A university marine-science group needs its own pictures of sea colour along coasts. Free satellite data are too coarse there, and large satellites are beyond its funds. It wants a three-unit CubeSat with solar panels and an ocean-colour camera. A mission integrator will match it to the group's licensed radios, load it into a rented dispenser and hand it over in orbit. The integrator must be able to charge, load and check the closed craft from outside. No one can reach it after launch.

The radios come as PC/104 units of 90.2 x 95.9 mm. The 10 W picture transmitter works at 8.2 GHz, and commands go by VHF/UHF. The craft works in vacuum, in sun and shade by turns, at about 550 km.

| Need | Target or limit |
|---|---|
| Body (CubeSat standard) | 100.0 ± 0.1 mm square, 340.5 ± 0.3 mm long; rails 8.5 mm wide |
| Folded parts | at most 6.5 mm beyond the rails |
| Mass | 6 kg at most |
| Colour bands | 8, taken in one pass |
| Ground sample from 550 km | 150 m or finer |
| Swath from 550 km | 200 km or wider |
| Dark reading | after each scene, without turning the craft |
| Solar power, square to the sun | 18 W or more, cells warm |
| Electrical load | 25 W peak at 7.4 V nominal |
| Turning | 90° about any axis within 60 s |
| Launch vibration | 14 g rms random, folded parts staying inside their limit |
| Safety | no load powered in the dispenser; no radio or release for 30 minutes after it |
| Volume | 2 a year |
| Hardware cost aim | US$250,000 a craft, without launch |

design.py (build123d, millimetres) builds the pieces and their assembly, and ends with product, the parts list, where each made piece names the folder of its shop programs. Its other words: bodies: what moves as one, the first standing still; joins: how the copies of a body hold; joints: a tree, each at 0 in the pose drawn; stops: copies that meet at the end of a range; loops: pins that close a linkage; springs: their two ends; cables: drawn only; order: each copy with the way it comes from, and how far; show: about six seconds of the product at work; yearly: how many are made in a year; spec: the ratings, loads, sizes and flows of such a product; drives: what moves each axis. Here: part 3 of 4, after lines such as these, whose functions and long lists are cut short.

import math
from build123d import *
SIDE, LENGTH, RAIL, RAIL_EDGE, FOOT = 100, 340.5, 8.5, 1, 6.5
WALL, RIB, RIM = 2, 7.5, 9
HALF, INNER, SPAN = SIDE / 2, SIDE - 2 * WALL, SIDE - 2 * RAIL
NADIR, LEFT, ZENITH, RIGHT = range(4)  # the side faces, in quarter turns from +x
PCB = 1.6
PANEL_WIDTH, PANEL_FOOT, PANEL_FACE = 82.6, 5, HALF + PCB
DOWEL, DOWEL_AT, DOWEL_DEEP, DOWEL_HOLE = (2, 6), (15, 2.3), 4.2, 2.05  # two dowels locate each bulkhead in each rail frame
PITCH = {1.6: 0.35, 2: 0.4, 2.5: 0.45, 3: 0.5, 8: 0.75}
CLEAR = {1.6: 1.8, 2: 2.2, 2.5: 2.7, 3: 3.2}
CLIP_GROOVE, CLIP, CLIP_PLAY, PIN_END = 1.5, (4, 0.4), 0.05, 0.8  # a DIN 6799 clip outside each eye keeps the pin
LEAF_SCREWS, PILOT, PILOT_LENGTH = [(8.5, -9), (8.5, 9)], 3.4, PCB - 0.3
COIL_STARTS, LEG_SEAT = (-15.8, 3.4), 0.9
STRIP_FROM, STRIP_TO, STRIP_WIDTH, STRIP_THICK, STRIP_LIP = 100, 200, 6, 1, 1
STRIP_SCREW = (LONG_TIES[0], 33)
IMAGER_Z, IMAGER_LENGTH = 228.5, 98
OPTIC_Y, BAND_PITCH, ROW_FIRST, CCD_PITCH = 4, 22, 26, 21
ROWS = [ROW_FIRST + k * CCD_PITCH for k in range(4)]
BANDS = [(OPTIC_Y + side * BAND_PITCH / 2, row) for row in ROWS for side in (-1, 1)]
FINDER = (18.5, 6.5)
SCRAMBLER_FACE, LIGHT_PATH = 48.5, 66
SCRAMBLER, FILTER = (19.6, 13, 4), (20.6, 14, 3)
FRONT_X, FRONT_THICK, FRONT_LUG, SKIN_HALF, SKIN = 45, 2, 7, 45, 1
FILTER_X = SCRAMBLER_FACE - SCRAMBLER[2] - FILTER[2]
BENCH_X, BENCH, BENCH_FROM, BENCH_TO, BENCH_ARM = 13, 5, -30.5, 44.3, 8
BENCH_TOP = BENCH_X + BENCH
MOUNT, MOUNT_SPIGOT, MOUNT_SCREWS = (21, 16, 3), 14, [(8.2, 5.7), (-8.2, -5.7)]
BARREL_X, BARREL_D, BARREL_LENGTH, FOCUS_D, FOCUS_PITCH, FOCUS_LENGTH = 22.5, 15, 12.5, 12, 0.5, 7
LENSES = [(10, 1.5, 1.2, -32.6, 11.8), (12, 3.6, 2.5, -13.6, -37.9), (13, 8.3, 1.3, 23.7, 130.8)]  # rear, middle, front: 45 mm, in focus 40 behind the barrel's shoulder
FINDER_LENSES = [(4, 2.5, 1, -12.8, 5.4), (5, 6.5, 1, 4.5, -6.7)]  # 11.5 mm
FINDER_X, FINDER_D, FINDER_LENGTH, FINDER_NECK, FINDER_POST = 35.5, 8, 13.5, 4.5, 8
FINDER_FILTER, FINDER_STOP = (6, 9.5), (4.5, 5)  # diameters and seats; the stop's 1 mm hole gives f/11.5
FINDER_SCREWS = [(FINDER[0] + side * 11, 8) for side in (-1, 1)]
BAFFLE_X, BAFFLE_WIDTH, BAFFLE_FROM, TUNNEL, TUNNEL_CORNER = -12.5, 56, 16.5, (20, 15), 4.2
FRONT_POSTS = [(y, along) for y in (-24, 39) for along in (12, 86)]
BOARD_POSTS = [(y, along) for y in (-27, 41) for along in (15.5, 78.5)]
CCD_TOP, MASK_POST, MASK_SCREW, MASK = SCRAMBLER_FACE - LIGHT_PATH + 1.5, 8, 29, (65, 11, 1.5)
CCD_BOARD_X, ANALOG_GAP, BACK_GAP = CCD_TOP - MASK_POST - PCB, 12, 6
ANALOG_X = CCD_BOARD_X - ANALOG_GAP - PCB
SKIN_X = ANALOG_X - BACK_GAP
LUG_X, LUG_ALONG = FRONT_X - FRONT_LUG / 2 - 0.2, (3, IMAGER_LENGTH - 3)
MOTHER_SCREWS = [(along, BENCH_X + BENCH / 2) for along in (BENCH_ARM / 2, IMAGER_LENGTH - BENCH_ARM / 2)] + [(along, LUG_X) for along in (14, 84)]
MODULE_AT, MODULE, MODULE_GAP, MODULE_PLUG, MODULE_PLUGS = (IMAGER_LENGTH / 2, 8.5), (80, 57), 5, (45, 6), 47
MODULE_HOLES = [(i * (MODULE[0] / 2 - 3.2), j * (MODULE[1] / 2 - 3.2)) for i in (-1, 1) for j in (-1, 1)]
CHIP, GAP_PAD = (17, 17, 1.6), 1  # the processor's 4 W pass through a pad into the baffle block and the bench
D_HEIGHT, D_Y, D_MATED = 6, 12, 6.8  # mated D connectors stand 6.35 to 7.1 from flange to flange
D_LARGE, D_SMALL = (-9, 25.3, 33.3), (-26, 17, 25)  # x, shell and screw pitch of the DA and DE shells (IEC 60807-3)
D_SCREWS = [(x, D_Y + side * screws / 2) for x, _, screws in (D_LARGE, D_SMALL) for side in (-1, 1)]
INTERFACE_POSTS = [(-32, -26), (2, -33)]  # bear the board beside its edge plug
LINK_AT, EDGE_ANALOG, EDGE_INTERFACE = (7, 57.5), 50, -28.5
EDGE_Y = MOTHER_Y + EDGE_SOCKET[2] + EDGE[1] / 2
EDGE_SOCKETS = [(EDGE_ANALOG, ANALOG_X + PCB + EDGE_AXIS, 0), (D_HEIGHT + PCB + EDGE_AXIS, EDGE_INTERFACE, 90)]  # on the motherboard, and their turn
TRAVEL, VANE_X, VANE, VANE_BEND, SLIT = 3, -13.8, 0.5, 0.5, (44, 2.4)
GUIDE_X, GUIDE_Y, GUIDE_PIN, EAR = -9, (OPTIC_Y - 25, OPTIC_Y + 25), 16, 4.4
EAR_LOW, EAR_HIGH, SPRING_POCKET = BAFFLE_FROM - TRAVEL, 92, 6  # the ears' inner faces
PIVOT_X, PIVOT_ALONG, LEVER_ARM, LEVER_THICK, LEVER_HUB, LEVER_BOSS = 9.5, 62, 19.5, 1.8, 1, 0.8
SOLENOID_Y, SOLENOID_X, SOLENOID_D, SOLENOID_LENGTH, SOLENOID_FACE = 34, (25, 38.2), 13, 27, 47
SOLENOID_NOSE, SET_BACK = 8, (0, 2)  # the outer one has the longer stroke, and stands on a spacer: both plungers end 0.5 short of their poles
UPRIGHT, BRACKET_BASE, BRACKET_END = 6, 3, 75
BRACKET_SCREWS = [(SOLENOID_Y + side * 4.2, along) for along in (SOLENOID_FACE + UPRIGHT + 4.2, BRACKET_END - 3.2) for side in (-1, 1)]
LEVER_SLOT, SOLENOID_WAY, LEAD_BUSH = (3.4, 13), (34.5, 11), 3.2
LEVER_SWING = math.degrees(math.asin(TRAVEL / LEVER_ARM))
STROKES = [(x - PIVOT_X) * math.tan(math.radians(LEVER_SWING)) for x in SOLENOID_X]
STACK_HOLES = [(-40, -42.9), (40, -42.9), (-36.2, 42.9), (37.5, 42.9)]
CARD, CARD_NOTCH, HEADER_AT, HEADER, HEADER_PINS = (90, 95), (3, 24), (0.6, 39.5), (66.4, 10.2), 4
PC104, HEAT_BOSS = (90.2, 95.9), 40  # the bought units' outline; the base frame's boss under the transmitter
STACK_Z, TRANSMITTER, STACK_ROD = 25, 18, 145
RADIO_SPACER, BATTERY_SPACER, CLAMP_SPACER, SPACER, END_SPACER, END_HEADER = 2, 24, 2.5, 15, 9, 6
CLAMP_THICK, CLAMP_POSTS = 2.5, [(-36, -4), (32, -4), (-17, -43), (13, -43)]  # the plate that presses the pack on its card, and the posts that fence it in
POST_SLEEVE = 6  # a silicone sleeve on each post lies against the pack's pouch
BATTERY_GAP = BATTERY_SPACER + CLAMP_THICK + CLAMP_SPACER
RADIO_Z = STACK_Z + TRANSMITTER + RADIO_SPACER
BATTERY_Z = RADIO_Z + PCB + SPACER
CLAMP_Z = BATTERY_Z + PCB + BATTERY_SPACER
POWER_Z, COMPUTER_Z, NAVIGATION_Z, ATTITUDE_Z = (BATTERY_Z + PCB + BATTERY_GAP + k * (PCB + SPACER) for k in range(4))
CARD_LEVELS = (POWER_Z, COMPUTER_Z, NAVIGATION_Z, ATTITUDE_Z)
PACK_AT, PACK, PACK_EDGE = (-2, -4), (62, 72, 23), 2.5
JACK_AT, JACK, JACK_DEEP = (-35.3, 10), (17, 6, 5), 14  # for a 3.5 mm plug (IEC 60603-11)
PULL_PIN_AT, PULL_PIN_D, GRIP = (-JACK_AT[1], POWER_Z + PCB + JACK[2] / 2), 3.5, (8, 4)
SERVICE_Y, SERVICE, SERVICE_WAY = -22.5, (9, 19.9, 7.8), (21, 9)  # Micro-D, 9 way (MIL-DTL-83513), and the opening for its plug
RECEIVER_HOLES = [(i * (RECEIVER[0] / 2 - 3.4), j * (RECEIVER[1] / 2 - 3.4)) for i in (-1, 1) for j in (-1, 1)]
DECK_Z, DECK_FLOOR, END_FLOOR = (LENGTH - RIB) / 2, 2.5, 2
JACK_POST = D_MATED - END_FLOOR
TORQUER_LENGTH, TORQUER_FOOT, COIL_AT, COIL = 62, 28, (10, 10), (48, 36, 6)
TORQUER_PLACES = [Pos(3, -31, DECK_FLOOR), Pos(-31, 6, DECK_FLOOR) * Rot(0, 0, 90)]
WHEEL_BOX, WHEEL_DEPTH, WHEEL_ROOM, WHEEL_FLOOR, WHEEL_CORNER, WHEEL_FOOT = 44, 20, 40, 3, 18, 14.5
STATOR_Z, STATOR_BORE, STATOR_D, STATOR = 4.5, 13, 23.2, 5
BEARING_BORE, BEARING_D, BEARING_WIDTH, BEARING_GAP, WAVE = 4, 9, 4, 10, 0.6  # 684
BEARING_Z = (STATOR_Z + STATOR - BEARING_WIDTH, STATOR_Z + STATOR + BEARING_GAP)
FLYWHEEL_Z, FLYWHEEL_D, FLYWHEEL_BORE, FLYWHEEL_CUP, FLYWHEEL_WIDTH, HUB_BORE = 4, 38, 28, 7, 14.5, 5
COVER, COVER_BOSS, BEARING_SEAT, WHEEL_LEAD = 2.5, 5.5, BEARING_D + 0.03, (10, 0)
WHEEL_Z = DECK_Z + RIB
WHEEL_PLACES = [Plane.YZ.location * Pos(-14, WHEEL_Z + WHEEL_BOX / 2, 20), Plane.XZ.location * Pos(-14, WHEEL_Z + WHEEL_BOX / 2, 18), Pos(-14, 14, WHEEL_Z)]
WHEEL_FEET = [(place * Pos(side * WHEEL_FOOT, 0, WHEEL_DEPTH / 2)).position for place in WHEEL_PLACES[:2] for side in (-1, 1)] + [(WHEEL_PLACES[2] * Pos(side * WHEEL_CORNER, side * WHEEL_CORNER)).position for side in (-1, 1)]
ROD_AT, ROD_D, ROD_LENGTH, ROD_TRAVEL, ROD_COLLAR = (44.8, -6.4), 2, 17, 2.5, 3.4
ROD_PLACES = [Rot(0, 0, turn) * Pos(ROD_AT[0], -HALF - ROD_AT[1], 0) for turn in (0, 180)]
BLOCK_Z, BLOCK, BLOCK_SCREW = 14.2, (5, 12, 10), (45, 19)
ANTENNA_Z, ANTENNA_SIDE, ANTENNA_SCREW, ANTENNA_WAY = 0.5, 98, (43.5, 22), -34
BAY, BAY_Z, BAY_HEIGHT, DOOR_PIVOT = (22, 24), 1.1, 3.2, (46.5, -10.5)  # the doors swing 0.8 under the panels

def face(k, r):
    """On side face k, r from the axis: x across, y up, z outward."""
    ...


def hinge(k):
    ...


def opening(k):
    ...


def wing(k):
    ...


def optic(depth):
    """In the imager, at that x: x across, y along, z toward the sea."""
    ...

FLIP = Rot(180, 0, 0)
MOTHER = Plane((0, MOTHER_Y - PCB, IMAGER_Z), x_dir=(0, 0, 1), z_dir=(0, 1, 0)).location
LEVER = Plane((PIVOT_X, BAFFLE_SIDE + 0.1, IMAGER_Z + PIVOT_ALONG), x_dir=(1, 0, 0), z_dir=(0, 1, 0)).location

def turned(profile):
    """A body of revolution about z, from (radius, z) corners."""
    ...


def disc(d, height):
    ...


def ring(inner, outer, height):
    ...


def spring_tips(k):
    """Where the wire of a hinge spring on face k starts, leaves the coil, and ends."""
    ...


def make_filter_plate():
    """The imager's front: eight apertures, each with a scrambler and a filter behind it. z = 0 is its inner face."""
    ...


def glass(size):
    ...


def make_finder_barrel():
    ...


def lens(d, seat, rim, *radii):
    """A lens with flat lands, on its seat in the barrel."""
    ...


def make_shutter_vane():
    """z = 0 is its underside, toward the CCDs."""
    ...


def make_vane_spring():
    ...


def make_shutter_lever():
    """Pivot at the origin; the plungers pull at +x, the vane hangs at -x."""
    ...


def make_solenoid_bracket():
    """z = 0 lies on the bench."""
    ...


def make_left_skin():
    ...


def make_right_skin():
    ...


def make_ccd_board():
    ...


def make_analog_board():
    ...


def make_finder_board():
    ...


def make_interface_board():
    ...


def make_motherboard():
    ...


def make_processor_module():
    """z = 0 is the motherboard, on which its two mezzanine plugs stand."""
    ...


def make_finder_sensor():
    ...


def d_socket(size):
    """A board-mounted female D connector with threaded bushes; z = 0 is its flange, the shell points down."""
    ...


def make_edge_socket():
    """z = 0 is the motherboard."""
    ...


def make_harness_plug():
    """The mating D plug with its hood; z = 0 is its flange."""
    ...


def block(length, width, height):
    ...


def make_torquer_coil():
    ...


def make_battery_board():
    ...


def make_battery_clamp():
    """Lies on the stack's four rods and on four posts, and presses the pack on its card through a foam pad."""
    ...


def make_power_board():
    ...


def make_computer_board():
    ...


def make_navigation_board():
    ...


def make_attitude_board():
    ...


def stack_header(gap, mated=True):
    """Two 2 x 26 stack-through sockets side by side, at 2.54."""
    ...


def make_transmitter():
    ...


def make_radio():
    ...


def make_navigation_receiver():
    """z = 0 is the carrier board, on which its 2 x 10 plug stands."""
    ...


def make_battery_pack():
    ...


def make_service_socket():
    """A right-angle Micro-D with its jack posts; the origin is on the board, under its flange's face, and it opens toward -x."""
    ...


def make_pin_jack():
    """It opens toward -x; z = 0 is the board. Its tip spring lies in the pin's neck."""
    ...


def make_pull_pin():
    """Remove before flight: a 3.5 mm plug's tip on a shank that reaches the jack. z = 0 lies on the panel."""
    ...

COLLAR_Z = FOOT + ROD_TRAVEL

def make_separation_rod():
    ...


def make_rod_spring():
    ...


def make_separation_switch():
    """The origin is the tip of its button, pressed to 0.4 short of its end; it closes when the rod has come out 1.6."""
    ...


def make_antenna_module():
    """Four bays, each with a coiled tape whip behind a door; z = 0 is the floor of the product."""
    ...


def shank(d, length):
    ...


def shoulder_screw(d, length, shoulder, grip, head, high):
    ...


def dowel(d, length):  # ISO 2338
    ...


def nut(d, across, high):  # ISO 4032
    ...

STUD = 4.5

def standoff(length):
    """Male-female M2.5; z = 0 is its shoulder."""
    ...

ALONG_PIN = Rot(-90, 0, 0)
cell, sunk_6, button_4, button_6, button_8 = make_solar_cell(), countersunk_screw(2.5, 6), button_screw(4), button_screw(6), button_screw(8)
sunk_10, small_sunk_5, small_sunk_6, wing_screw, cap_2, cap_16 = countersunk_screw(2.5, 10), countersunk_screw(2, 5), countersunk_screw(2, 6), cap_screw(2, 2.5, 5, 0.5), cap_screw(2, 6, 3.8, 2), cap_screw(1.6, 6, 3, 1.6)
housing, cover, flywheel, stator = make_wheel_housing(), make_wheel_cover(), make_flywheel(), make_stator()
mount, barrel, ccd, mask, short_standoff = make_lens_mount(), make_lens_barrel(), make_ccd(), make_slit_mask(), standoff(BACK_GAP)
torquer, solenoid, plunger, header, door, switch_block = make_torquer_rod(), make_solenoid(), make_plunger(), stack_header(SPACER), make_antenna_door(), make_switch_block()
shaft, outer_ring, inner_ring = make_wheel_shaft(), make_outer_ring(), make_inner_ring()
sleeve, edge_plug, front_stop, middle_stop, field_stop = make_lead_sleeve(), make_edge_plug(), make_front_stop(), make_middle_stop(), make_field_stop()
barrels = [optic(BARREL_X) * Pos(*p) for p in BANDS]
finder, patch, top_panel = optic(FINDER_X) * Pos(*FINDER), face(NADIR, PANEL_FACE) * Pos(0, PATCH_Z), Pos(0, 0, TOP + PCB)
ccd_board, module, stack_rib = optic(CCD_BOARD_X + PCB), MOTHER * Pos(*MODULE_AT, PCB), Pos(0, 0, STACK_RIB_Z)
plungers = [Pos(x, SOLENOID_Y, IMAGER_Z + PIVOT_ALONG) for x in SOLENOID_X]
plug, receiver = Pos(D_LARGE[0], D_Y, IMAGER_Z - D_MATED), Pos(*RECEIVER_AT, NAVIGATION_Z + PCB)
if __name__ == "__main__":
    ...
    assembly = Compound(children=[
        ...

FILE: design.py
        *[optic(BENCH_TOP + MOUNT[2]) * Pos(*p) * Pos(*q) * cap_16 for p in BANDS for q in MOUNT_SCREWS],  # Mount screw
        *[place * barrel for place in barrels],  # Lens barrel
        *[place * lens(*LENSES[0]) for place in barrels],  # Rear lens
        *[place * lens(*LENSES[1]) for place in barrels],  # Middle lens
        *[place * lens(*LENSES[2]) for place in barrels],  # Front lens
        optic(FRONT_X) * make_filter_plate(),  # Filter plate-1
        *[optic(FILTER_X + FILTER[2]) * Pos(*p) * glass(SCRAMBLER) for p in BANDS],  # Scrambler
        *[optic(FILTER_X) * Pos(*p) * glass(FILTER) for p in BANDS],  # Band filter
        *[optic(BENCH_TOP) * Pos(*p) * standoff(FRONT_X - BENCH_TOP) for p in FRONT_POSTS],  # Front post
        *[optic(FRONT_X + FRONT_THICK) * Pos(*p) * sunk_6 for p in FRONT_POSTS],  # Front screw
        finder * make_finder_barrel(),  # Finder barrel-1
        finder * lens(*FINDER_LENSES[0]),  # Finder rear lens-1
        finder * Pos(0, 0, FINDER_STOP[1]) * ring(1, FINDER_STOP[0], 0.2),  # Finder stop-1
        finder * lens(*FINDER_LENSES[1]),  # Finder front lens-1
        finder * Pos(0, 0, FINDER_FILTER[1]) * disc(FINDER_FILTER[0], 1),  # Finder filter-1
        *[optic(BENCH_TOP) * Pos(*p) * standoff(FINDER_POST) for p in FINDER_SCREWS],  # Finder post
        optic(BENCH_TOP + FINDER_POST) * make_finder_board(),  # Finder board-1
        optic(BENCH_TOP + FINDER_POST + PCB) * Pos(*FINDER) * make_finder_sensor(),  # Finder sensor-1
        *[optic(BENCH_TOP + FINDER_POST + PCB) * Pos(*p) * button_6 for p in FINDER_SCREWS],  # Finder screw
        optic(VANE_X) * make_shutter_vane(),  # Shutter vane-1
        *[Pos(GUIDE_X, y, IMAGER_Z + along) * dowel(2, GUIDE_PIN) for along in (BAFFLE_FROM - 5.5, EAR_HIGH + 5.5 - GUIDE_PIN) for y in GUIDE_Y],  # Guide pin
        Pos(GUIDE_X, GUIDE_Y[1], IMAGER_Z + EAR_LOW) * make_vane_spring(),  # Vane spring-1
        LEVER * make_shutter_lever(),  # Shutter lever-1
        LEVER * Pos(0, 0, -0.1) * shoulder_screw(2, 4, 3, 3, 5, 2),  # Pivot screw-1
        LEVER * Pos(-LEVER_ARM, 0, LEVER_HUB + LEVER_THICK) * shoulder_screw(1.6, 2.5, 2, 1, 4, 1.2),  # Vane pin-1
        optic(BENCH_TOP) * Pos(SOLENOID_Y, 0) * make_solenoid_bracket(),  # Solenoid bracket-1
        *[optic(BENCH_TOP + BRACKET_BASE) * Pos(*p) * cap_2 for p in BRACKET_SCREWS],  # Bracket screw
        *[Pos(x, SOLENOID_Y, IMAGER_Z + SOLENOID_FACE - back) * solenoid for x, back in zip(SOLENOID_X, SET_BACK)],  # Solenoid
        Pos(SOLENOID_X[1], SOLENOID_Y, IMAGER_Z + SOLENOID_FACE - SET_BACK[1]) * ring(6.1, 10, SET_BACK[1]),  # Solenoid spacer-1
        *[place * plunger for place in plungers],  # Plunger
        *[place * Pos(0, -2) * ALONG_PIN * ring(0.9, 1.5, 4) for place in plungers],  # Clevis pin
        *[optic(BENCH_X) * Pos(*p) * FLIP * standoff(BENCH_X - CCD_BOARD_X - PCB) for p in BOARD_POSTS],  # CCD post
        optic(CCD_BOARD_X) * make_ccd_board(),  # CCD board-1
        *[ccd_board * Pos(OPTIC_Y, row) * ccd for row in ROWS],  # CCD
        *[ccd_board * Pos(OPTIC_Y + side * MASK_SCREW, row) * ring(2, 4.4, MASK_POST) for row in ROWS for side in (-1, 1)],  # Mask post
        *[optic(CCD_TOP) * Pos(OPTIC_Y, row) * mask for row in ROWS],  # Slit mask
        *[optic(CCD_TOP + MASK[2]) * Pos(OPTIC_Y + side * MASK_SCREW, row) * small_sunk_5 for row in ROWS for side in (-1, 1)],  # Mask screw
        *[optic(CCD_BOARD_X) * Pos(*p) * FLIP * standoff(ANALOG_GAP) for p in BOARD_POSTS],  # Analog post
        optic(ANALOG_X) * make_analog_board(),  # Analog board-1
        optic(ANALOG_X + PCB) * Pos(*LINK_AT) * block(26, 4, ANALOG_GAP),  # Board link-1
        optic(ANALOG_X + PCB) * Pos(EDGE_Y, EDGE_ANALOG) * Rot(0, 0, -90) * edge_plug,  # Edge plug-1
        Pos(EDGE_INTERFACE, EDGE_Y, IMAGER_Z + D_HEIGHT + PCB) * edge_plug,  # Edge plug-2
        *[optic(ANALOG_X) * Pos(*p) * FLIP * short_standoff for p in BOARD_POSTS],  # Back post
        MOTHER * make_motherboard(),  # Motherboard-1
        *[MOTHER * Pos(along, x, PCB) * Rot(0, 0, turn) * make_edge_socket() for along, x, turn in EDGE_SOCKETS],  # Edge socket
        *[MOTHER * Pos(*p) * FLIP * button_6 for p in MOTHER_SCREWS],  # Motherboard screw
        module * make_processor_module(),  # Processor module-1
        module * Pos(0, 0, MODULE_GAP + PCB + CHIP[2]) * block(*CHIP[:2], GAP_PAD),  # Processor pad-1
        *[module * Pos(*p) * ring(2.5, 5.1, MODULE_GAP) for p in MODULE_HOLES],  # Module post
        *[module * Pos(*p, MODULE_GAP + PCB) * button_6 for p in MODULE_HOLES],  # Module screw

        Pos(0, 0, IMAGER_Z + D_HEIGHT) * make_interface_board(),  # Interface board-1
        Pos(D_LARGE[0], D_Y, IMAGER_Z) * d_socket(D_LARGE),  # Bus socket-1
        Pos(D_SMALL[0], D_Y, IMAGER_Z) * d_socket(D_SMALL),  # Debug socket-1
        *[Pos(*p, IMAGER_Z + D_HEIGHT + PCB) * button_4 for p in D_SCREWS],  # Socket screw
        *[Pos(*p, IMAGER_Z) * standoff(D_HEIGHT) for p in INTERFACE_POSTS],  # Interface post
        *[Pos(*p, IMAGER_Z + D_HEIGHT + PCB) * button_6 for p in INTERFACE_POSTS],  # Interface screw
        *[Pos(*p, IMAGER_Z - END_FLOOR) * FLIP * standoff(JACK_POST) for p in D_SCREWS],  # Jack post
        plug * make_harness_plug(),  # Harness plug-1
        *[plug * Pos(0, side * D_LARGE[2] / 2, -1) * FLIP * button_4 for side in (-1, 1)],  # Plug screw
        optic(SKIN_X - SKIN) * make_left_skin(),  # Left skin-1
        optic(SKIN_X - SKIN) * make_right_skin(),  # Right skin-1
        *[optic(SKIN_X - SKIN) * Pos(*p) * FLIP * button_4 for p in BOARD_POSTS],  # Back screw
        *[Location((LUG_X, side * (SKIN_HALF + SKIN), IMAGER_Z + along), (-90 * side, 0, 0)) * button_4 for side in (-1, 1) for along in LUG_ALONG],  # Skin screw
        *[place * housing for place in WHEEL_PLACES],  # Wheel housing
        *[place * Pos(*WHEEL_LEAD) * ring(2.4, LEAD_BUSH - 0.05, WHEEL_FLOOR) for place in WHEEL_PLACES],  # Wheel bush
        *[place * Pos(0, 0, STATOR_Z) * stator for place in WHEEL_PLACES],  # Stator
        *[place * Pos(0, 0, z) * outer_ring for place in WHEEL_PLACES for z in BEARING_Z],  # Outer ring
        *[place * Pos(0, 0, z) * inner_ring for place in WHEEL_PLACES for z in BEARING_Z],  # Inner ring
        *[place * Pos(0, 0, BEARING_Z[0]) * shaft for place in WHEEL_PLACES],  # Wheel shaft
        *[place * Pos(0, 0, FLYWHEEL_Z) * flywheel for place in WHEEL_PLACES],  # Flywheel
        *[place * Pos(0, 0, STATOR_Z + 0.5) * ring(STATOR_D + 0.8, FLYWHEEL_BORE - 0.05, FLYWHEEL_Z + FLYWHEEL_CUP - STATOR_Z - 0.5) for place in WHEEL_PLACES],  # Magnet ring
        *[place * Pos(0, 0, BEARING_Z[1] + BEARING_WIDTH) * ring(6.8, BEARING_D - 0.2, WAVE) for place in WHEEL_PLACES],  # Wave washer
        *[place * Pos(0, 0, WHEEL_DEPTH) * cover for place in WHEEL_PLACES],  # Wheel cover
        *[place * Pos(i * WHEEL_CORNER, j * WHEEL_CORNER, WHEEL_DEPTH + COVER) * small_sunk_6 for place in WHEEL_PLACES for i in (-1, 1) for j in (-1, 1)],  # Cover screw
        *[Pos(p.X, p.Y, WHEEL_Z - DECK_FLOOR) * FLIP * sunk_6 for p in WHEEL_FEET],  # Deck screw
        *[stack_rib * place * torquer for place in TORQUER_PLACES],  # Torquer rod
        *[stack_rib * place * Pos(side * TORQUER_FOOT, 0, -DECK_FLOOR) * FLIP * sunk_6 for place in TORQUER_PLACES for side in (-1, 1)],  # Torquer screw
        stack_rib * Pos(*COIL_AT, DECK_FLOOR) * make_torquer_coil(),  # Torquer coil-1
        *[Pos(*p, STACK_Z - 5 + STACK_ROD) * turned(shank(3, STACK_ROD) + [(1.5, 0), (0, 0)]) for p in STACK_HOLES],  # Stack rod
        Pos(0, 0, STACK_Z - GAP_PAD) * block(HEAT_BOSS - 2, HEAT_BOSS - 2, GAP_PAD),  # Transmitter pad-1
        Pos(0, 0, STACK_Z) * make_transmitter(),  # Transmitter-1
        *[Pos(*p, STACK_Z + TRANSMITTER) * ring(CLEAR[3], 4.5, RADIO_SPACER) for p in STACK_HOLES],  # Radio spacer
        Pos(0, 0, RADIO_Z) * make_radio(),  # Radio-1
        Pos(0, 0, BATTERY_Z) * make_battery_board(),  # Battery board-1
        Pos(*PACK_AT, BATTERY_Z + PCB) * make_battery_pack(),  # Battery pack-1
        Pos(-CARD[0] / 2, SERVICE_Y, BATTERY_Z + PCB) * make_service_socket(),  # Service socket-1
        Pos(*HEADER_AT, BATTERY_Z + PCB) * stack_header(BATTERY_GAP),  # Tall header-1
        *[Pos(*p, BATTERY_Z + PCB) * ring(CLEAR[3], 4.5, BATTERY_SPACER) for p in STACK_HOLES],  # Tall spacer
        Pos(*PACK_AT, BATTERY_Z + PCB + PACK[2]) * block(PACK[0] - 2 * PACK_EDGE, PACK[1], BATTERY_SPACER - PACK[2]),  # Pack pad-1
        *[Pos(*p, BATTERY_Z + PCB) * ring(2.5, 4.5, BATTERY_SPACER) for p in CLAMP_POSTS],  # Clamp post
        *[Pos(*p, BATTERY_Z + PCB) * ring(4.5, POST_SLEEVE, BATTERY_SPACER) for p in CLAMP_POSTS],  # Post sleeve
        *[Pos(*p, BATTERY_Z) * FLIP * button_6 for p in CLAMP_POSTS],  # Post screw
        Pos(0, 0, CLAMP_Z) * make_battery_clamp(),  # Battery clamp-1
        *[Pos(*p, CLAMP_Z + CLAMP_THICK) * sunk_10 for p in CLAMP_POSTS],  # Clamp screw
        *[Pos(*p, CLAMP_Z + CLAMP_THICK) * ring(CLEAR[3], 4.5, CLAMP_SPACER) for p in STACK_HOLES],  # Clamp spacer
        Pos(0, 0, POWER_Z) * make_power_board(),  # Power board-1
        Pos(*JACK_AT, POWER_Z + PCB) * make_pin_jack(),  # Pin jack-1
        face(ZENITH, PANEL_FACE) * Pos(*PULL_PIN_AT) * make_pull_pin(),  # Pull pin-1
        Pos(0, 0, COMPUTER_Z) * make_computer_board(),  # Computer board-1
        Pos(0, 0, NAVIGATION_Z) * make_navigation_board(),  # Navigation board-1
        receiver * make_navigation_receiver(),  # Navigation receiver-1
        *[receiver * Pos(*p) * ring(2.5, 5.1, MODULE_GAP) for p in RECEIVER_HOLES],  # Receiver post
        *[receiver * Pos(*p, MODULE_GAP + PCB) * button_6 for p in RECEIVER_HOLES],  # Receiver screw
        Pos(0, 0, ATTITUDE_Z) * make_attitude_board(),  # Attitude board-1
        *[Pos(*HEADER_AT, z + PCB) * header for z in CARD_LEVELS[:-1]],  # Stack header
        Pos(*HEADER_AT, ATTITUDE_Z + PCB) * stack_header(END_HEADER + HEADER_PINS, mated=False),  # End header-1
        *[Pos(*p, z + PCB) * ring(CLEAR[3], 4.5, SPACER) for z in CARD_LEVELS[:-1] for p in STACK_HOLES],  # Stack spacer
        *[Pos(*p, ATTITUDE_Z + PCB) * ring(CLEAR[3], 4.5, END_SPACER) for p in STACK_HOLES],  # End spacer
        *[stack_rib * Pos(*p, RIB) * nut(3, 5.5, 2.4) for p in STACK_HOLES],  # Stack nut
        *[place * make_separation_rod() for place in ROD_PLACES],  # Separation rod
        *[place * Pos(0, 0, COLLAR_Z + 1) * make_rod_spring() for place in ROD_PLACES],  # Rod spring
        *[place * Pos(0, 0, BLOCK_Z) * Plane.YZ.location * switch_block for place in ROD_PLACES],  # Switch block
        *[place * Pos(0, 0, ROD_LENGTH) * make_separation_switch() for place in ROD_PLACES],  # Separation switch
        *[face(k, HALF) * Pos(*BLOCK_SCREW) * small_sunk_5 for k in (RIGHT, LEFT)],  # Block screw
        Location() * make_antenna_module(),  # Antenna module-1
        *[Rot(0, 0, 90 * k) * Pos(*DOOR_PIVOT, BAY_Z + 0.1) * door for k in range(4)],  # Antenna door
        *[Rot(0, 0, 90 * k) * Pos(DOOR_PIVOT[0] - 8.5, 1, BAY_Z) * ring(15.6, 18, 3) for k in range(4)],  # Whip
        *[Rot(0, 0, 90 * k) * Pos(*ANTENNA_SCREW, ANTENNA_Z) * FLIP * sunk_10 for k in range(4)],  # Antenna screw
    ])


# ---------------------------------------------------------------- product
ALLOY, HARD_ALLOY, SHEET_ALLOY = "aluminium 6061-T6", "aluminium 7075-T6", "aluminium 5052-H32"
STAINLESS, HARD_STAINLESS, SHIM, SPRING_WIRE = "stainless steel 303", "stainless steel 420", "stainless steel 304", "stainless spring steel 301"
BLACK, BRIGHT, WHITE, GREY, GREEN = "#111113 anodised", "aluminium", "#f4f3ee plastic", "#8c8c90 plastic", "#1c6b34 plastic"
MADE = {
    (ALLOY, BLACK): ["Rail frame", "Left strip", "Right strip", "Optical bench", "Baffle block", "Filter plate", "Lens mount", "Slit mask", "Shutter lever", "Solenoid bracket", "Imager base", "Top frame"],
    (ALLOY, BRIGHT): ["Shear wall", "Base frame", "Stack rib", "Wheel deck", "Wheel housing", "Wheel cover", "Switch block", "Battery clamp"],
    (HARD_ALLOY, BRIGHT): ["Hinge bracket", "Hinge leaf", "Nadir leaf"],
    (SHEET_ALLOY, BLACK): ["Shutter vane", "Left skin", "Right skin"],
    (STAINLESS, "stainless steel"): ["Flywheel", "Pull pin", "Separation rod", "Rest pin"],
    (STAINLESS, "black paint"): ["Lens barrel", "Finder barrel"],
    (HARD_STAINLESS, "stainless steel"): ["Wheel shaft"],
    (SHIM, "black paint"): ["Front stop", "Middle stop", "Field stop"],
    (SPRING_WIRE, "blackened steel"): ["Hinge spring", "Nadir spring", "Zenith spring", "Vane spring", "Rod spring"],
    ("phenolic laminate", "black plastic"): ["Cutter guard"],
    ("brass C260", "#c9c4a0 gold"): ["Patch disc"],
    ("FR4", WHITE): ["Long wing", "Short wing", "Top panel"],
    ("FR4", GREY): ["Side panel", "Nadir panel", "Zenith panel"],
    ("FR4", "#1c1820 plastic"): ["Patch plate"],
    ("FR4", GREEN): ["CCD board", "Analog board", "Motherboard", "Interface board", "Finder board", "Battery board", "Power board", "Computer board", "Navigation board", "Attitude board"],
}
STANDARD = {
    "ISO10642 M2.5x6": ["Wall screw", "Front screw", "Deck screw", "Torquer screw"], "ISO10642 M2.5x10": ["Baffle screw", "Antenna screw", "Clamp screw"],
    "ISO10642 M2x5": ["Mask screw", "Block screw"], "ISO10642 M2x6": ["Cover screw"],
    "ISO7380 M2.5x8": ["Panel screw", "Top screw"], "ISO7380 M2.5x6": ["Bench screw", "Finder screw", "Motherboard screw", "Module screw", "Receiver screw", "Interface screw", "Post screw"],
    "ISO7380 M2.5x4": ["Plug screw", "Back screw", "Skin screw", "Socket screw"],
    "ISO4762 M2x6": ["Patch screw", "Bracket screw"], "ISO4762 M1.6x6": ["Mount screw"], "ISO4762 M1.6x5": ["Sensor screw"], "ISO4032 M1.6": ["Sensor nut"], "ISO4032 M3": ["Stack nut"],
    f"ROD M3x{STACK_ROD}": ["Stack rod"], f"DIN6799 {CLIP_GROOVE}": ["Pin clip"], f"ISO2338 2x{DOWEL[1]}": ["Frame dowel", "Bench dowel"], f"ISO2338 2x{GUIDE_PIN}": ["Guide pin"],
    "BEARING 684": ["Outer ring", "Inner ring"],  # 440C, class P4, radial play MC4 (8 to 13 um), shielded, with PFPE vacuum grease
}


def thread(male, d, z0, z1, x=0, y=0, pitch=None):
    return {"male": male, "d": d, "pitch": pitch or PITCH[d], "from": [x, y, z0], "to": [x, y, z1]}


def unit(name, material, finish, grams, *threads):
    return {"bought": name, "material": material, "finish": finish, "grams": grams, **({"threads": list(threads)} if threads else {})}


def post(length, metal="stainless steel"):
    return unit(f"hexagon standoff M2.5 x {length:g}, male-female", metal, metal, round((0.045 if metal == "aluminium" else 0.13) * length, 1), thread(True, 2.5, 0, -STUD), thread(False, 2.5, length, length - min(length - 1, 6)))


def d_unit(name, screws, grams):
    return unit(name, "steel", "zinc steel", grams, *[thread(False, 2.5, 0, D_HEIGHT, 0, side * screws / 2) for side in (-1, 1)])


MOTOR, SOLENOID, ANTENNA, SUN = "frameless brushless motor 28 x 6, 7.4 V 0.3 A, with Hall sensors", "tubular pull solenoid 13 x 27, 7.2 V 4 W", "deployable VHF/UHF antenna module 98 x 98", "fine sun sensor 3.3 V"
SOLAR_CELL = unit("triple-junction solar cell 69 x 40 with cover glass and bypass diode, 2.4 V 0.44 A", "glass", "#090b16 plastic", 3.6)
LOW_HEAD = unit("wafer-head screw M2 x 2.5, head 5 x 0.5", "stainless steel", "stainless steel", 0.12, thread(True, 2, 0, -2.5))
SOLDER_POST = unit("solder-on standoff M2.5 x 5", "steel", "tin", 0.6, thread(False, 2.5, MODULE_GAP, 0))
LEAD_SLEEVE = unit("silicone cable sleeve 2.6 x 4, pressed flat", "silicone", "black rubber", 0.02)
BOUGHT = {
    "Body cell": {**SOLAR_CELL, "finish": "#10142c plastic"}, "Wing cell": SOLAR_CELL, "Wing screw": LOW_HEAD, "Strip screw": LOW_HEAD,
    "Line cutter": unit("metal-ceramic chip heater 5 x 2.4 x 1.2, 5 V 1.7 W", "ceramic", "#26262a plastic", 0.06),
    "Hinge pin": unit("pivot pin 2 x 50 between two grooves for E-clips, dry-lubricated", "stainless steel", "stainless steel", 1.3), "Snubber": unit("self-adhesive silicone bumper 5 x 2.2", "silicone", "white rubber", 0.05),
    "Sun sensor": unit(SUN, "aluminium", BLACK, 2), "Sun window": unit(SUN, "glass", "#2048c0 plastic", 0.02),
    "Photodiode": unit("silicon photodiode BPW34S", "plastic", "black plastic", 0.05), "Navigation antenna": unit("ceramic GPS patch antenna 18 x 18 x 4", "ceramic", "#cdbfa0 plastic", 6),
    "Rear lens": unit("coated meniscus lens 10, index 1.788, of a 45 mm f/5 triplet", "glass", "clear", 0.5), "Middle lens": unit("coated biconcave lens 12, index 1.673, of a 45 mm f/5 triplet", "glass", "clear", 0.7),
    "Front lens": unit("coated biconvex lens 13, index 1.788, of a 45 mm f/5 triplet", "glass", "clear", 0.9), "Finder rear lens": unit("coated meniscus lens 4, index 1.517", "glass", "clear", 0.05),
    "Finder stop": unit("blackened aperture disc 4.5 x 0.2, hole 1", "stainless steel", "black paint", 0.02), "Finder front lens": unit("coated meniscus lens 5, index 1.517", "glass", "clear", 0.07), "Finder filter": unit("near-infrared filter glass 6 x 1", "glass", "#501010 plastic", 0.07),
    "Scrambler": unit("crystal quartz wedge depolariser 19.6 x 13 x 4", "glass", "#4a9cf5 plastic", 2.7), "Band filter": unit("interference band filter 20.6 x 14 x 3", "glass", "#c02020 plastic", 2.2),
    "CCD": unit("quadrilinear CCD, 3 x 4080 pixels of 10 um, 40 pins", "ceramic", "#55504c plastic", 6), "Finder sensor": unit("CMOS image sensor 752 x 480, 3.3 V", "ceramic", "#77777c plastic", 0.7),
    "Processor module": unit("Zynq FPGA and processor module 80 x 57, 5 V 4 W", "FR4", GREEN, 35),
    "Solenoid": unit(SOLENOID, "steel", "zinc steel", 22, thread(True, 6, 0, SOLENOID_NOSE, pitch=0.5)), "Plunger": unit(SOLENOID, "steel", "steel", 2.3),
    "Solenoid spacer": unit("spacer washer 6.1 x 10 x 2", "aluminium", BLACK, 0.3), "Clevis pin": unit("spring pin 1.5 x 4, ISO 8752", "stainless steel", "stainless steel", 0.04),
    "Pivot screw": unit("precision shoulder screw 3 x 3, M2", "stainless steel", "stainless steel", 0.55, thread(True, 2, 0, -4)),
    "Vane pin": unit("precision shoulder screw 2 x 1, M1.6", "stainless steel", "stainless steel", 0.17, thread(True, 1.6, 0, -2.5)),
    "Processor pad": unit("thermal gap pad 17 x 17, 3 W/mK, 1.25 pressed to 1", "silicone", GREY, 0.9), "Transmitter pad": unit("thermal gap pad 38 x 38, 3 W/mK, 1.25 pressed to 1", "silicone", GREY, 4.4),
    "Service socket": unit("Micro-D socket, 9 way, right-angle board mounting", "aluminium", "nickel", 4), "Pin jack": unit("3.5 mm jack with tip switch, SJ-3524", "plastic", "black plastic", 0.8),
    "Front post": post(FRONT_X - BENCH_TOP), "Finder post": post(FINDER_POST), "CCD post": post(BENCH_X - CCD_BOARD_X - PCB, "aluminium"), "Analog post": post(ANALOG_GAP), "Back post": post(BACK_GAP), "Jack post": post(JACK_POST),
    "Interface post": post(D_HEIGHT), "Clamp post": unit("round standoff M2.5 x 24, female-female", "stainless steel", "stainless steel", 2.1, thread(False, 2.5, 0, BATTERY_SPACER)),
    "Mask post": unit("solder-on standoff M2 x 8", "steel", "tin", 0.8, thread(False, 2, MASK_POST, 0)), "Module post": SOLDER_POST, "Receiver post": SOLDER_POST,
    "Board link": unit("board-to-board connector 2 x 20, 1.27 pitch, mated 12 high", "plastic", "black plastic", 2.5),
    "Edge plug": unit("right-angle board plug 2 x 12, 1.0 pitch, with guide tongue and hold-down tabs", "plastic", "black plastic", 0.8),
    "Edge socket": unit("floating board socket 2 x 12, 1.0 pitch, 0.6 of float each way, with funnel and hold-down tabs", "plastic", "black plastic", 0.4),
    "Bus socket": d_unit("high-density D connector, 26 way, female, board mounting", D_LARGE[2], 10), "Debug socket": d_unit("high-density D connector, 15 way, female, board mounting", D_SMALL[2], 7),
    "Harness plug": unit("high-density D cable plug, 26 way, with hood", "zinc", "zinc steel", 16),
    "Stator": unit(MOTOR, "copper", "copper", 8), "Magnet ring": unit(MOTOR, "steel", "nickel", 7),
    "Wave washer": {**unit("wave spring washer for a 9 mm bearing bore, free height 1.2", "spring steel", "steel", 0.04), "flexible": True},
    "Torquer rod": unit("magnetorquer rod 62 x 9, 5 V 0.2 W", "copper", "copper", 30, *[thread(False, 2.5, 0, 4.5, side * TORQUER_FOOT) for side in (-1, 1)]), "Torquer coil": unit("air-core magnetorquer coil 48 x 48, 5 V 0.4 W", "copper", "copper", 36),
    "Transmitter": unit("X-band transmitter in a PC/104 case, 7.4 V 10 W", "aluminium", "#c8b070 paint", 300), "Radio": unit("VHF/UHF command transceiver, PC/104, 5 V 4 W", "FR4", "tin", 100),
    "Navigation receiver": unit("satellite navigation receiver card 71 x 46, 3.3 V 1.2 W", "FR4", "tin", 31),
    "Battery pack": unit("lithium polymer pack 2S 7.4 V 40 Wh with 0.8 W foil heater, thermistor and cell protection", "aluminium", "#c98a1c plastic", 265),
    "Pack pad": unit("self-adhesive silicone foam pad 57 x 72, open cell, 1.5 pressed to 1", "foam", GREY, 2.2), "Post sleeve": unit("silicone tube 4.5 x 6 x 24", "silicone", "black rubber", 0.35),
    "Stack header": unit("104-pin stack-through header, 11 high", "plastic", "black plastic", 22), "End header": unit("104-pin low stack-through header, 6 high", "plastic", "black plastic", 16),
    "Tall header": unit("104-pin stack-through header, 25 high", "plastic", "black plastic", 37),
    # the end spacers are faced to suit, so that the stack rib meets its dowel holes in the rail frames
    "End spacer": unit("round spacer 3.2 x 4.5 x 9", "stainless steel", "stainless steel", 0.55), "Radio spacer": unit("round spacer 3.2 x 4.5 x 2", "stainless steel", "stainless steel", 0.12),
    "Stack spacer": unit("round spacer 3.2 x 4.5 x 15", "stainless steel", "stainless steel", 0.9), "Tall spacer": unit("round spacer 3.2 x 4.5 x 24", "stainless steel", "stainless steel", 1.5),
    "Clamp spacer": unit("round spacer 3.2 x 4.5 x 2.5", "stainless steel", "stainless steel", 0.15),
    "Lead sleeve": LEAD_SLEEVE, "Wing sleeve": LEAD_SLEEVE, "Lead bush": unit("nylon cable bush 2.4 x 3.2 x 5", "plastic", "black plastic", 0.02),
    "Wheel bush": unit("nylon cable bush 2.4 x 3.2 x 3", "plastic", "black plastic", 0.01),
    "Separation switch": unit("long-stroke detector switch 8.2 x 2.7, normally closed, 2 mm over-travel, 30 V 0.1 A", "plastic", "black plastic", 0.3),
    "Antenna module": unit(ANTENNA, "aluminium", BLACK, 85), "Antenna door": unit(ANTENNA, "aluminium", BLACK, 0.3), "Whip": unit(ANTENNA, "spring steel", "steel", 1.2),
}
pieces = {name: {"folder": name.lower().replace(" ", "_"), "material": material, "finish": finish} for (material, finish), names in MADE.items() for name in names}
pieces |= {name: {"bought": size, "finish": "stainless steel"} for size, names in STANDARD.items() for name in names} | BOUGHT
for name in ("Hinge spring", "Nadir spring", "Zenith spring"):
    pieces[name]["flexible"] = True
for name in ("Panel screw", "Patch screw", "Sensor screw"):
    pieces[name]["finish"] = "blackened steel"
pieces["Base frame"]["threads"] = [thread(False, 3, STACK_Z - FOOT, STACK_Z - FOOT - 6, *p) for p in STACK_HOLES]
for name, side in (("Left strip", 1), ("Right strip", -1)):
    pieces[name]["threads"] = [thread(False, 2, -PILOT_LENGTH, STRIP_THICK, STRIP_SCREW[0], side * STRIP_SCREW[1])]
pieces["Imager base"]["threads"] = [thread(False, 2.5, RIB, RIB - END_FLOOR, *p) for p in INTERFACE_POSTS]
pieces["Lens barrel"]["threads"] = [thread(True, FOCUS_D, -1.2, -FOCUS_LENGTH, pitch=FOCUS_PITCH)]
pieces["Lens mount"]["threads"] = [thread(False, FOCUS_D, MOUNT[2], -3, pitch=FOCUS_PITCH)]
pieces["Finder barrel"]["threads"] = [thread(True, FINDER_D, FINDER_LENGTH, FINDER_NECK, pitch=FOCUS_PITCH)]
pieces["Filter plate"]["threads"] = [thread(False, FINDER_D, SCRAMBLER_FACE - FRONT_X + 1, FILTER_X - FRONT_X - 0.5, *FINDER, pitch=FOCUS_PITCH)]


def some(name, last, first=1):
    return [f"{name}-{n}" for n in range(first, last + 1)]


def nth(name, each, n):
    """The nth set of so many copies, counted from 0."""
    return some(name, each * (n + 1), each * n + 1)


def point(place, *at):
    return [round(v, 3) for v in (place * Pos(*at)).position]


def heading(place, *way):
    return [round(v, 4) for v in (place * Pos(*way)).position - place.position]


FACES = ("nadir", "left", "zenith", "right")
PANELS = ("Nadir panel-1", "Side panel-1", "Zenith panel-1", "Side panel-2")
WINGS = ("Short wing-1", "Long wing-1", "Short wing-2", "Long wing-2")
LEAVES = ("Nadir leaf-1", *some("Hinge leaf", 3))
SPRINGS = (some("Nadir spring", 2), some("Hinge spring", 2), some("Zenith spring", 2), some("Hinge spring", 4, 3))
WING_CELLS = (some("Wing cell", 4), some("Wing cell", 11, 5), some("Wing cell", 15, 12), some("Wing cell", 22, 16))
BODY_CELLS = ([], some("Body cell", 4), some("Body cell", 12, 9), some("Body cell", 8, 5))
CUTTERS = [nth("Line cutter", 4, k) for k in range(4)]
GUARDS = [nth("Cutter guard", 2, k) for k in range(4)]
SNUBBERS = [nth("Snubber", 2, k // 2) * (1 - k % 2) for k in range(4)]
STRIPS = [[f"Left strip-{k // 2 + 1}", f"Right strip-{k // 2 + 1}"] * (k % 2) for k in range(4)]
STRIP_SCREWS = [nth("Strip screw", 2, k // 2) * (k % 2) for k in range(4)]
BULKHEADS = ("Base frame-1", "Stack rib-1", "Wheel deck-1", "Imager base-1", "Top frame-1")
CARDS = ("Power board-1", "Computer board-1", "Navigation board-1", "Attitude board-1")
HEADERS = (*some("Stack header", 3), "End header-1")
WHEELS = ("x wheel", "y wheel", "z wheel")
OUT = [heading(Rot(0, 0, 90 * k), 1, 0, 0) for k in range(4)]
PLUS_X, PLUS_Y, PLUS_Z, MINUS_X, MINUS_Y, MINUS_Z = [1, 0, 0], [0, 1, 0], [0, 0, 1], [-1, 0, 0], [0, -1, 0], [0, 0, -1]

bodies = {"bus": ["Rail frame-1"], "lever": ["Shutter lever-1", "Vane pin-1"], "vane": ["Shutter vane-1"]}
joints = [
    {"name": "shutter", "type": "slide", "on": "bus", "moves": "vane", "at": [GUIDE_X, OPTIC_Y, IMAGER_Z + PIVOT_ALONG], "axis": PLUS_Z, "range": [0, TRAVEL]},
    {"name": "lever", "type": "hinge", "on": "bus", "moves": "lever", "at": point(LEVER, 0, 0, 2), "axis": PLUS_Y, "range": [0, LEVER_SWING]},
]
stops = [{"joint": "shutter", "at": at, "between": ["Shutter vane-1", "Baffle block-1"]} for at in (0, TRAVEL)]
loops = [{"between": ["vane", "lever"], "at": point(LEVER, -LEVER_ARM, 0, 3.2), "axis": PLUS_Y, "type": "slot", "along": PLUS_X}]
springs = [{"copy": "Vane spring-1", "from": ["vane", [GUIDE_X, GUIDE_Y[1], IMAGER_Z + EAR_LOW]], "to": ["bus", [GUIDE_X, GUIDE_Y[1], IMAGER_Z + BAFFLE_FROM + SPRING_POCKET]]}]
joins = [[pin, "Baffle block-1", "glue"] for pin in some("Guide pin", 4)] + [[pin, "Optical bench-1", "glue"] for pin in some("Bench dowel", 4)]
joins += [[pin, bulkhead, "glue"] for n, bulkhead in enumerate(BULKHEADS) for pin in nth("Frame dowel", 2, n) + nth("Frame dowel", 2, n + 5)]
drives = []

for k, name in enumerate(FACES):
    body, angle = f"{name} wing", opening(k)
    bodies[body] = [WINGS[k], LEAVES[k], f"Wing sleeve-{k + 1}", *WING_CELLS[k], *nth("Wing screw", 2, k), *STRIPS[k], *STRIP_SCREWS[k], *SNUBBERS[k]]
    joints.append({"name": body, "type": "hinge", "on": "bus", "moves": body, "at": point(hinge(k), 0, 0, 0), "axis": heading(hinge(k), 0, 1, 0), "range": [0, angle]})
    stops += [{"joint": body, "at": 0, "between": [LEAVES[k], f"Hinge bracket-{k + 1}"]}, {"joint": body, "at": angle, "between": [WINGS[k], f"Rest pin-{2 * k + 1}"]}]
    start, _, end = spring_tips(k)
    springs += [{"copy": copy, "from": ["bus", point(hinge(k) * Pos(0, y), *start)], "to": [body, point(hinge(k) * Pos(0, y), *end)]} for copy, y in zip(SPRINGS[k], COIL_STARTS)]
    joins += [[f"Lead sleeve-{k + 1}", f"Hinge bracket-{k + 1}", "glue"], [f"Wing sleeve-{k + 1}", LEAVES[k], "glue"], *[[copy, WINGS[k], "glue"] for copy in WING_CELLS[k] + STRIPS[k] + SNUBBERS[k]]]
    joins += [[copy, PANELS[k], "glue"] for copy in BODY_CELLS[k] + GUARDS[k] + CUTTERS[k] + nth("Rest pin", 2, k)]
    bodies[f"{name} door"] = [f"Antenna door-{k + 1}"]
    joints.append({"name": f"{name} door", "type": "hinge", "on": "bus", "moves": f"{name} door", "at": point(Rot(0, 0, 90 * k), *DOOR_PIVOT, BAY_Z), "axis": MINUS_Z, "range": [0, 90], "holds_by": [f"Antenna door-{k + 1}", "Antenna module-1"]})
    stops += [{"joint": f"{name} door", "at": at, "between": [f"Antenna door-{k + 1}", "Antenna module-1"]} for at in (0, 90)]

for n, (name, place) in enumerate(zip(WHEELS, WHEEL_PLACES), 1):
    bodies[name] = [f"Flywheel-{n}", f"Wheel shaft-{n}", f"Magnet ring-{n}", *nth("Inner ring", 2, n - 1)]
    joints.append({"name": name, "type": "hinge", "on": "bus", "moves": name, "at": point(place, 0, 0, WHEEL_DEPTH / 2), "axis": heading(place, 0, 0, 1)})
    drives.append({"joint": name, "by": [f"Stator-{n}", f"Magnet ring-{n}"], "rated": 0.002, "peak": 0.003, "speed": 6500 * 6})
    joins += [[f"Flywheel-{n}", f"Wheel shaft-{n}", "press"], [f"Magnet ring-{n}", f"Flywheel-{n}", "glue"], [f"Stator-{n}", f"Wheel housing-{n}", "glue"], [f"Wheel bush-{n}", f"Wheel housing-{n}", "glue"]]
    joins.append([f"Outer ring-{2 * n - 1}", f"Wheel housing-{n}", "glue"])  # the other outer ring slides in the cover, so that the wave washer keeps its preload when cold

PULLS = (0.5, 0.35)  # N at gaps of 3 and 5; the spring asks 0.24 and 0.13 there, so either closes the shutter alone
for n, (x, stroke, pull) in enumerate(zip(SOLENOID_X, STROKES, PULLS), 1):
    name, pin = f"plunger {n}", [x, SOLENOID_Y, IMAGER_Z + PIVOT_ALONG]
    bodies[name] = [f"Plunger-{n}", f"Clevis pin-{n}"]
    joints.append({"name": name, "type": "slide", "on": "bus", "moves": name, "at": pin, "axis": MINUS_Z, "range": [0, stroke]})
    loops.append({"between": ["lever", name], "at": pin, "axis": PLUS_Y, "type": "slot", "along": PLUS_X})
    drives.append({"joint": name, "by": [f"Solenoid-{n}", f"Plunger-{n}"], "rated": pull, "peak": 1.5, "speed": 60})
    joins.append([f"Clevis pin-{n}", f"Plunger-{n}", "press"])

for n, k in enumerate((RIGHT, LEFT), 1):
    name, place = f"separation {n}", face(k, HALF) * Pos(ROD_AT[0], 0, ROD_AT[1])
    bodies[name] = [f"Separation rod-{n}"]
    joints.append({"name": name, "type": "slide", "on": "bus", "moves": name, "at": point(place, 0, FOOT / 2, 0), "axis": MINUS_Z, "range": [0, ROD_TRAVEL], "lifted": True})
    stops += [{"joint": name, "at": 0, "between": [f"Separation rod-{n}", f"Separation switch-{n}"]}, {"joint": name, "at": ROD_TRAVEL, "between": [f"Separation rod-{n}", f"Rail frame-{3 - n}"]}]
    springs.append({"copy": f"Rod spring-{n}", "from": [name, point(place, 0, COLLAR_Z + 1, 0)], "to": ["bus", point(place, 0, BLOCK_Z, 0)]})
    joins.append([f"Separation switch-{n}", f"Switch block-{n}", "glue"])

bodies["pull pin"] = ["Pull pin-1"]
joints.append({"name": "pull pin", "type": "slide", "on": "bus", "moves": "pull pin", "at": point(face(ZENITH, PANEL_FACE), *PULL_PIN_AT, 0), "axis": MINUS_X, "range": [0, 30], "loose": True})

for n in range(1, 9):
    joins += [[f"{lens_name} lens-{n}", f"Lens barrel-{n}", "glue"] for lens_name in ("Rear", "Middle", "Front")]
    joins += [[f"Scrambler-{n}", "Filter plate-1", "glue"], [f"Band filter-{n}", "Filter plate-1", "glue"], [f"Mask post-{n}", "CCD board-1", "solder"]]
    joins += [[f"{stop} stop-{n}", "Baffle block-1", "glue"] for stop in ("Front", "Middle", "Field")]
joins += [[copy, "Finder barrel-1", "glue"] for copy in ("Finder rear lens-1", "Finder stop-1", "Finder front lens-1", "Finder filter-1")]
joins += [[f"Lens barrel-{n}", f"Lens mount-{n}", "glue"] for n in range(1, 9)] + [["Finder barrel-1", "Filter plate-1", "glue"]]  # once focused, each barrel is locked with epoxy in its thread
SOLDERED = {
    "CCD board-1": some("CCD", 4), "Finder board-1": ["Finder sensor-1"], "Analog board-1": ["Board link-1", "Edge plug-1"], "Motherboard-1": some("Module post", 4) + some("Edge socket", 2),
    "Interface board-1": ["Bus socket-1", "Debug socket-1", "Edge plug-2"], "Top panel-1": ["Photodiode-1"], **{panel: [f"Photodiode-{k + 2}"] + ["Navigation antenna-1"] * (k == ZENITH) for k, panel in enumerate(PANELS)},
    "Patch plate-1": ["Patch disc-1"], "Battery board-1": ["Tall header-1", "Service socket-1"], **{board: [copy] + ["Pin jack-1"] * (board == "Power board-1") for board, copy in zip(CARDS, HEADERS)},
}
joins += [[copy, board, "solder"] for board, copies in SOLDERED.items() for copy in copies]
joins += [[copy, "Navigation board-1", "solder"] for copy in some("Receiver post", 4)]
joins += [["Battery pack-1", "Battery board-1", "glue"], ["Pack pad-1", "Battery pack-1", "glue"], ["Torquer coil-1", "Stack rib-1", "glue"], ["Lead bush-1", "Optical bench-1", "glue"]]
joins += [["Processor pad-1", "Processor module-1", "glue"], ["Transmitter pad-1", "Base frame-1", "glue"], *[[f"CCD-{n}", f"Slit mask-{n}", "glue"] for n in range(1, 5)]]


def put(copies, way=None, travel=25):
    copies = [copies] if isinstance(copies, str) else copies
    return {"put": copies, "from": way, "travel": travel} if way else {"put": copies}


def group(name, *steps):
    return {"group": name, "steps": list(steps)}


def against(way):
    return [-v for v in way]


def dowels(bulkhead):
    n = BULKHEADS.index(bulkhead)
    return put(nth("Frame dowel", 2, n), PLUS_Y), put(nth("Frame dowel", 2, n + 5), MINUS_Y)


def sun_sensor_steps(n, way):
    return put([f"Sun sensor-{n}", f"Sun window-{n}"], way), put(nth("Sensor screw", 2, n - 1), way), put(nth("Sensor nut", 2, n - 1), against(way))

RECEIVER_STEPS = [put(some("Receiver post", 4), PLUS_Z), put("Navigation receiver-1", PLUS_Z), put(some("Receiver screw", 4), PLUS_Z)]
order = []
for n in range(1, 9):
    order.append(group(f"lens {n}", put(f"Lens barrel-{n}"), *[put(f"{name} lens-{n}", PLUS_X) for name in ("Rear", "Middle", "Front")], put(f"Lens mount-{n}", MINUS_X)))
order += [
    group("finder", put("Finder barrel-1"), put("Finder rear lens-1", PLUS_X), put("Finder stop-1", PLUS_X), put("Finder front lens-1", PLUS_X), put("Finder filter-1", PLUS_X)),
    group("front", put("Filter plate-1"), put(some("Scrambler", 8), MINUS_X), put(some("Band filter", 8), MINUS_X), put("@finder", MINUS_X)),
    group("finder board", put("Finder board-1"), put("Finder sensor-1", PLUS_X)),
    group("detectors", put("CCD board-1"), put(some("CCD", 4) + some("Mask post", 8), PLUS_X), put(some("Slit mask", 4), PLUS_X), put(some("Mask screw", 8), PLUS_X)),
    group("analog", put("Analog board-1"), put(SOLDERED["Analog board-1"], PLUS_X)),
    group("processor", put("Motherboard-1"), put(SOLDERED["Motherboard-1"], PLUS_Y), put("Processor module-1", PLUS_Y), put(some("Module screw", 4), PLUS_Y), put("Processor pad-1", PLUS_Y)),
    group("interface board", put("Interface board-1"), put(["Bus socket-1", "Debug socket-1"], MINUS_Z), put(some("Socket screw", 4), PLUS_Z), put("Edge plug-2", PLUS_Z)),
    group("interface", put("Imager base-1"), put(some("Interface post", 2), PLUS_Z), put("@interface board", PLUS_Z), put(some("Jack post", 4), MINUS_Z), put(some("Interface screw", 2), PLUS_Z), *dowels("Imager base-1")),
    group("imager", put("Baffle block-1"), *[put(some(f"{stop} stop", 8), PLUS_X, 30) for stop in ("Field", "Middle", "Front")], put("Vane spring-1", MINUS_Z), put("Optical bench-1", PLUS_X), put(some("Baffle screw", 4), PLUS_X), put("Lead bush-1", PLUS_X), put("Shutter lever-1", MINUS_X, 60), put("Pivot screw-1", PLUS_Y),
          put("Solenoid bracket-1", PLUS_X, 30), put(some("Bracket screw", 4), PLUS_X), put("Solenoid spacer-1", MINUS_Z), *[put([f"Solenoid-{n}", f"Plunger-{n}"], MINUS_Z, 70) for n in (1, 2)], put(some("Clevis pin", 2), PLUS_Y),
          put("Shutter vane-1", MINUS_X), put(some("Guide pin", 2), MINUS_Z, 35), put(some("Guide pin", 4, 3), PLUS_Z), put("Vane pin-1", PLUS_Y),
          put([f"@lens {n}" for n in range(1, 9)], PLUS_X), put(some("Mount screw", 16), PLUS_X), put(some("CCD post", 4), MINUS_X), put("@detectors", MINUS_X, 45), put(some("Analog post", 4), MINUS_X),
          put("@analog", MINUS_X), put(some("Back post", 4), MINUS_X), put(some("Finder post", 2), PLUS_X), put("@finder board", PLUS_X), put(some("Finder screw", 2), PLUS_X), put(some("Front post", 4), PLUS_X),
          put(some("Bench dowel", 2), MINUS_Z), put(some("Bench dowel", 4, 3), PLUS_Z), put("@interface", MINUS_Z), put(some("Bench screw", 2), MINUS_Z),
          put("@processor", MINUS_Y), put(some("Motherboard screw", 2), MINUS_Y),  # both floating sockets find their plugs in this move; the bands are now focused and centred on live pictures
          put("@front", PLUS_X), put(some("Front screw", 4), PLUS_X), put(some("Motherboard screw", 4, 3), MINUS_Y),
          put("Left skin-1", PLUS_Y, 50), put("Right skin-1", MINUS_Y, 60), put(some("Back screw", 4), MINUS_X), put(some("Skin screw", 2), MINUS_Y), put(some("Skin screw", 4, 3), PLUS_Y),
          put("Top frame-1", PLUS_Z), put(some("Bench screw", 4, 3), PLUS_Z), *dowels("Top frame-1"), put("Harness plug-1", MINUS_Z), put(some("Plug screw", 2), MINUS_Z)),
]
for n, place in enumerate(WHEEL_PLACES, 1):
    front = heading(place, 0, 0, 1)
    order += [
        group(f"rotor {n}", put(f"Flywheel-{n}"), put(f"Wheel shaft-{n}", against(front)), put(f"Magnet ring-{n}", against(front)), put([f"Outer ring-{2 * n}", f"Inner ring-{2 * n}"], front)),
        group(f"wheel {n}", put(f"Wheel housing-{n}"), put(f"Wheel bush-{n}", against(front)), put(f"Stator-{n}", front), put([f"Outer ring-{2 * n - 1}", f"Inner ring-{2 * n - 1}"], front), put(f"@rotor {n}", front), put(f"Wave washer-{n}", front),
              put(f"Wheel cover-{n}", front), put(nth("Cover screw", 4, n - 1), front)),
    ]
order += [
    group("wheels", put("Wheel deck-1"), *dowels("Wheel deck-1"), put([f"@wheel {n}" for n in (1, 2, 3)], PLUS_Z), put(some("Deck screw", 6), MINUS_Z)),
    group("torquers", put("Stack rib-1"), *dowels("Stack rib-1"), put([*some("Torquer rod", 2), "Torquer coil-1"], PLUS_Z), put(some("Torquer screw", 4), MINUS_Z)),
    group("battery", put("Battery board-1"), put([*SOLDERED["Battery board-1"], "Battery pack-1"], PLUS_Z), put(["Pack pad-1", *some("Clamp post", 4)], PLUS_Z), put(some("Post screw", 4), MINUS_Z), put(some("Post sleeve", 4), PLUS_Z)),
    *[group(f"card {n}", put(board), put(SOLDERED[board], PLUS_Z), *RECEIVER_STEPS * (board == "Navigation board-1")) for n, board in enumerate(CARDS, 1)],
]
for n, k in enumerate((RIGHT, LEFT), 1):
    order += [
        group(f"switch {n}", put(f"Switch block-{n}"), put(f"Separation switch-{n}", PLUS_Z)),
        group(f"{FACES[k]} rails", put(f"Rail frame-{3 - n}"), put(f"Separation rod-{n}", PLUS_Z), put(f"Rod spring-{n}", PLUS_Z), put(f"@switch {n}", PLUS_Z), put(f"Block screw-{n}", OUT[k])),
    ]
for k, name in enumerate(FACES):
    normal = heading(wing(k), 0, 0, 1)
    order += [
        group(f"{name} panel", put(PANELS[k]), *[put(copy, OUT[k]) for copy in BODY_CELLS[k] + CUTTERS[k]], put(GUARDS[k] + nth("Rest pin", 2, k) + SOLDERED[PANELS[k]], OUT[k]), *sun_sensor_steps(2, OUT[k]) * (k == ZENITH)),
        group(f"{name} hinge", put(f"Hinge bracket-{k + 1}"), put(f"Lead sleeve-{k + 1}", PLUS_Z), put(LEAVES[k], PLUS_Z), put(SPRINGS[k], heading(hinge(k), 0.7071, 0, -0.7071)), put(f"Hinge pin-{k + 1}", heading(hinge(k), 0, 1, 0), 60),
              put(nth("Pin clip", 2, k), against(OUT[k]), 5)),
        group(f"{name} wing", put(WINGS[k]), *[put(copy, normal) for copy in WING_CELLS[k] + STRIPS[k]], put(STRIP_SCREWS[k] + SNUBBERS[k], against(normal))),
    ]
order += [
    group("patch", put("Patch plate-1"), put("Patch disc-1", PLUS_X)),
    group("top", put("Top panel-1"), put("Photodiode-1", PLUS_Z), *sun_sensor_steps(1, PLUS_Z)),
    put("Base frame-1"), *dowels("Base frame-1"), put(some("Stack rod", 4), PLUS_Z), put("Transmitter pad-1", PLUS_Z), put("Transmitter-1", PLUS_Z, 150), put(some("Radio spacer", 4), PLUS_Z, 130),
    put("Radio-1", PLUS_Z, 130), put("@battery", PLUS_Z, 120), put(some("Tall spacer", 4), PLUS_Z, 120),
    put("Battery clamp-1", PLUS_Z, 90), put(some("Clamp screw", 4), PLUS_Z), put(some("Clamp spacer", 4), PLUS_Z, 90),
    *[step for n in range(4) for step in (put(f"@card {n + 1}", PLUS_Z, 90), put(nth("Stack spacer", 4, n) if n < 3 else some("End spacer", 4), PLUS_Z, 90))],
    put("@torquers", PLUS_Z), put(some("Stack nut", 4), PLUS_Z),
    put("@left rails", PLUS_Y), put(some("Wall screw", 14, 11), PLUS_Y), put("@imager", MINUS_Y, 110), put(some("Wall screw", 20, 17), PLUS_Y), put("@wheels", MINUS_Y, 110), put(some("Wall screw", 16, 15), PLUS_Y),
    put("@right rails", MINUS_Y), put(nth("Wall screw", 10, RIGHT), MINUS_Y),
    # the wheels' leads and the harnesses are now laid into the bulkheads' open ways, and plugged at the cards' edges
    put(["Antenna module-1", *some("Antenna door", 4), *some("Whip", 4)], MINUS_Z), put(some("Antenna screw", 4), MINUS_Z),
    *[step for n, k in enumerate((NADIR, ZENITH), 1) for step in (put(f"Shear wall-{n}", OUT[k]), put(nth("Wall screw", 10, k), OUT[k]))],
    *[step for k, name in enumerate(FACES) for step in (put(f"@{name} panel", OUT[k]), put(nth("Panel screw", 6, k), OUT[k]))],
    put("Pull pin-1", MINUS_X, 30), put("@patch", PLUS_X), put(some("Patch screw", 4), PLUS_X), put([f"@{name} hinge" for name in FACES], PLUS_Z), put("@top", PLUS_Z), put(some("Top screw", 8), PLUS_Z),
    # a wing's screws are tightened with the wing folded on its rest pins, whose cones then set it straight
    *[step for k, name in enumerate(FACES) for step in (put(f"@{name} wing", heading(wing(k), 0, 0, 1)), put([*nth("Wing screw", 2, k), f"Wing sleeve-{k + 1}"], heading(wing(k), 0, 0, 1)))],
]
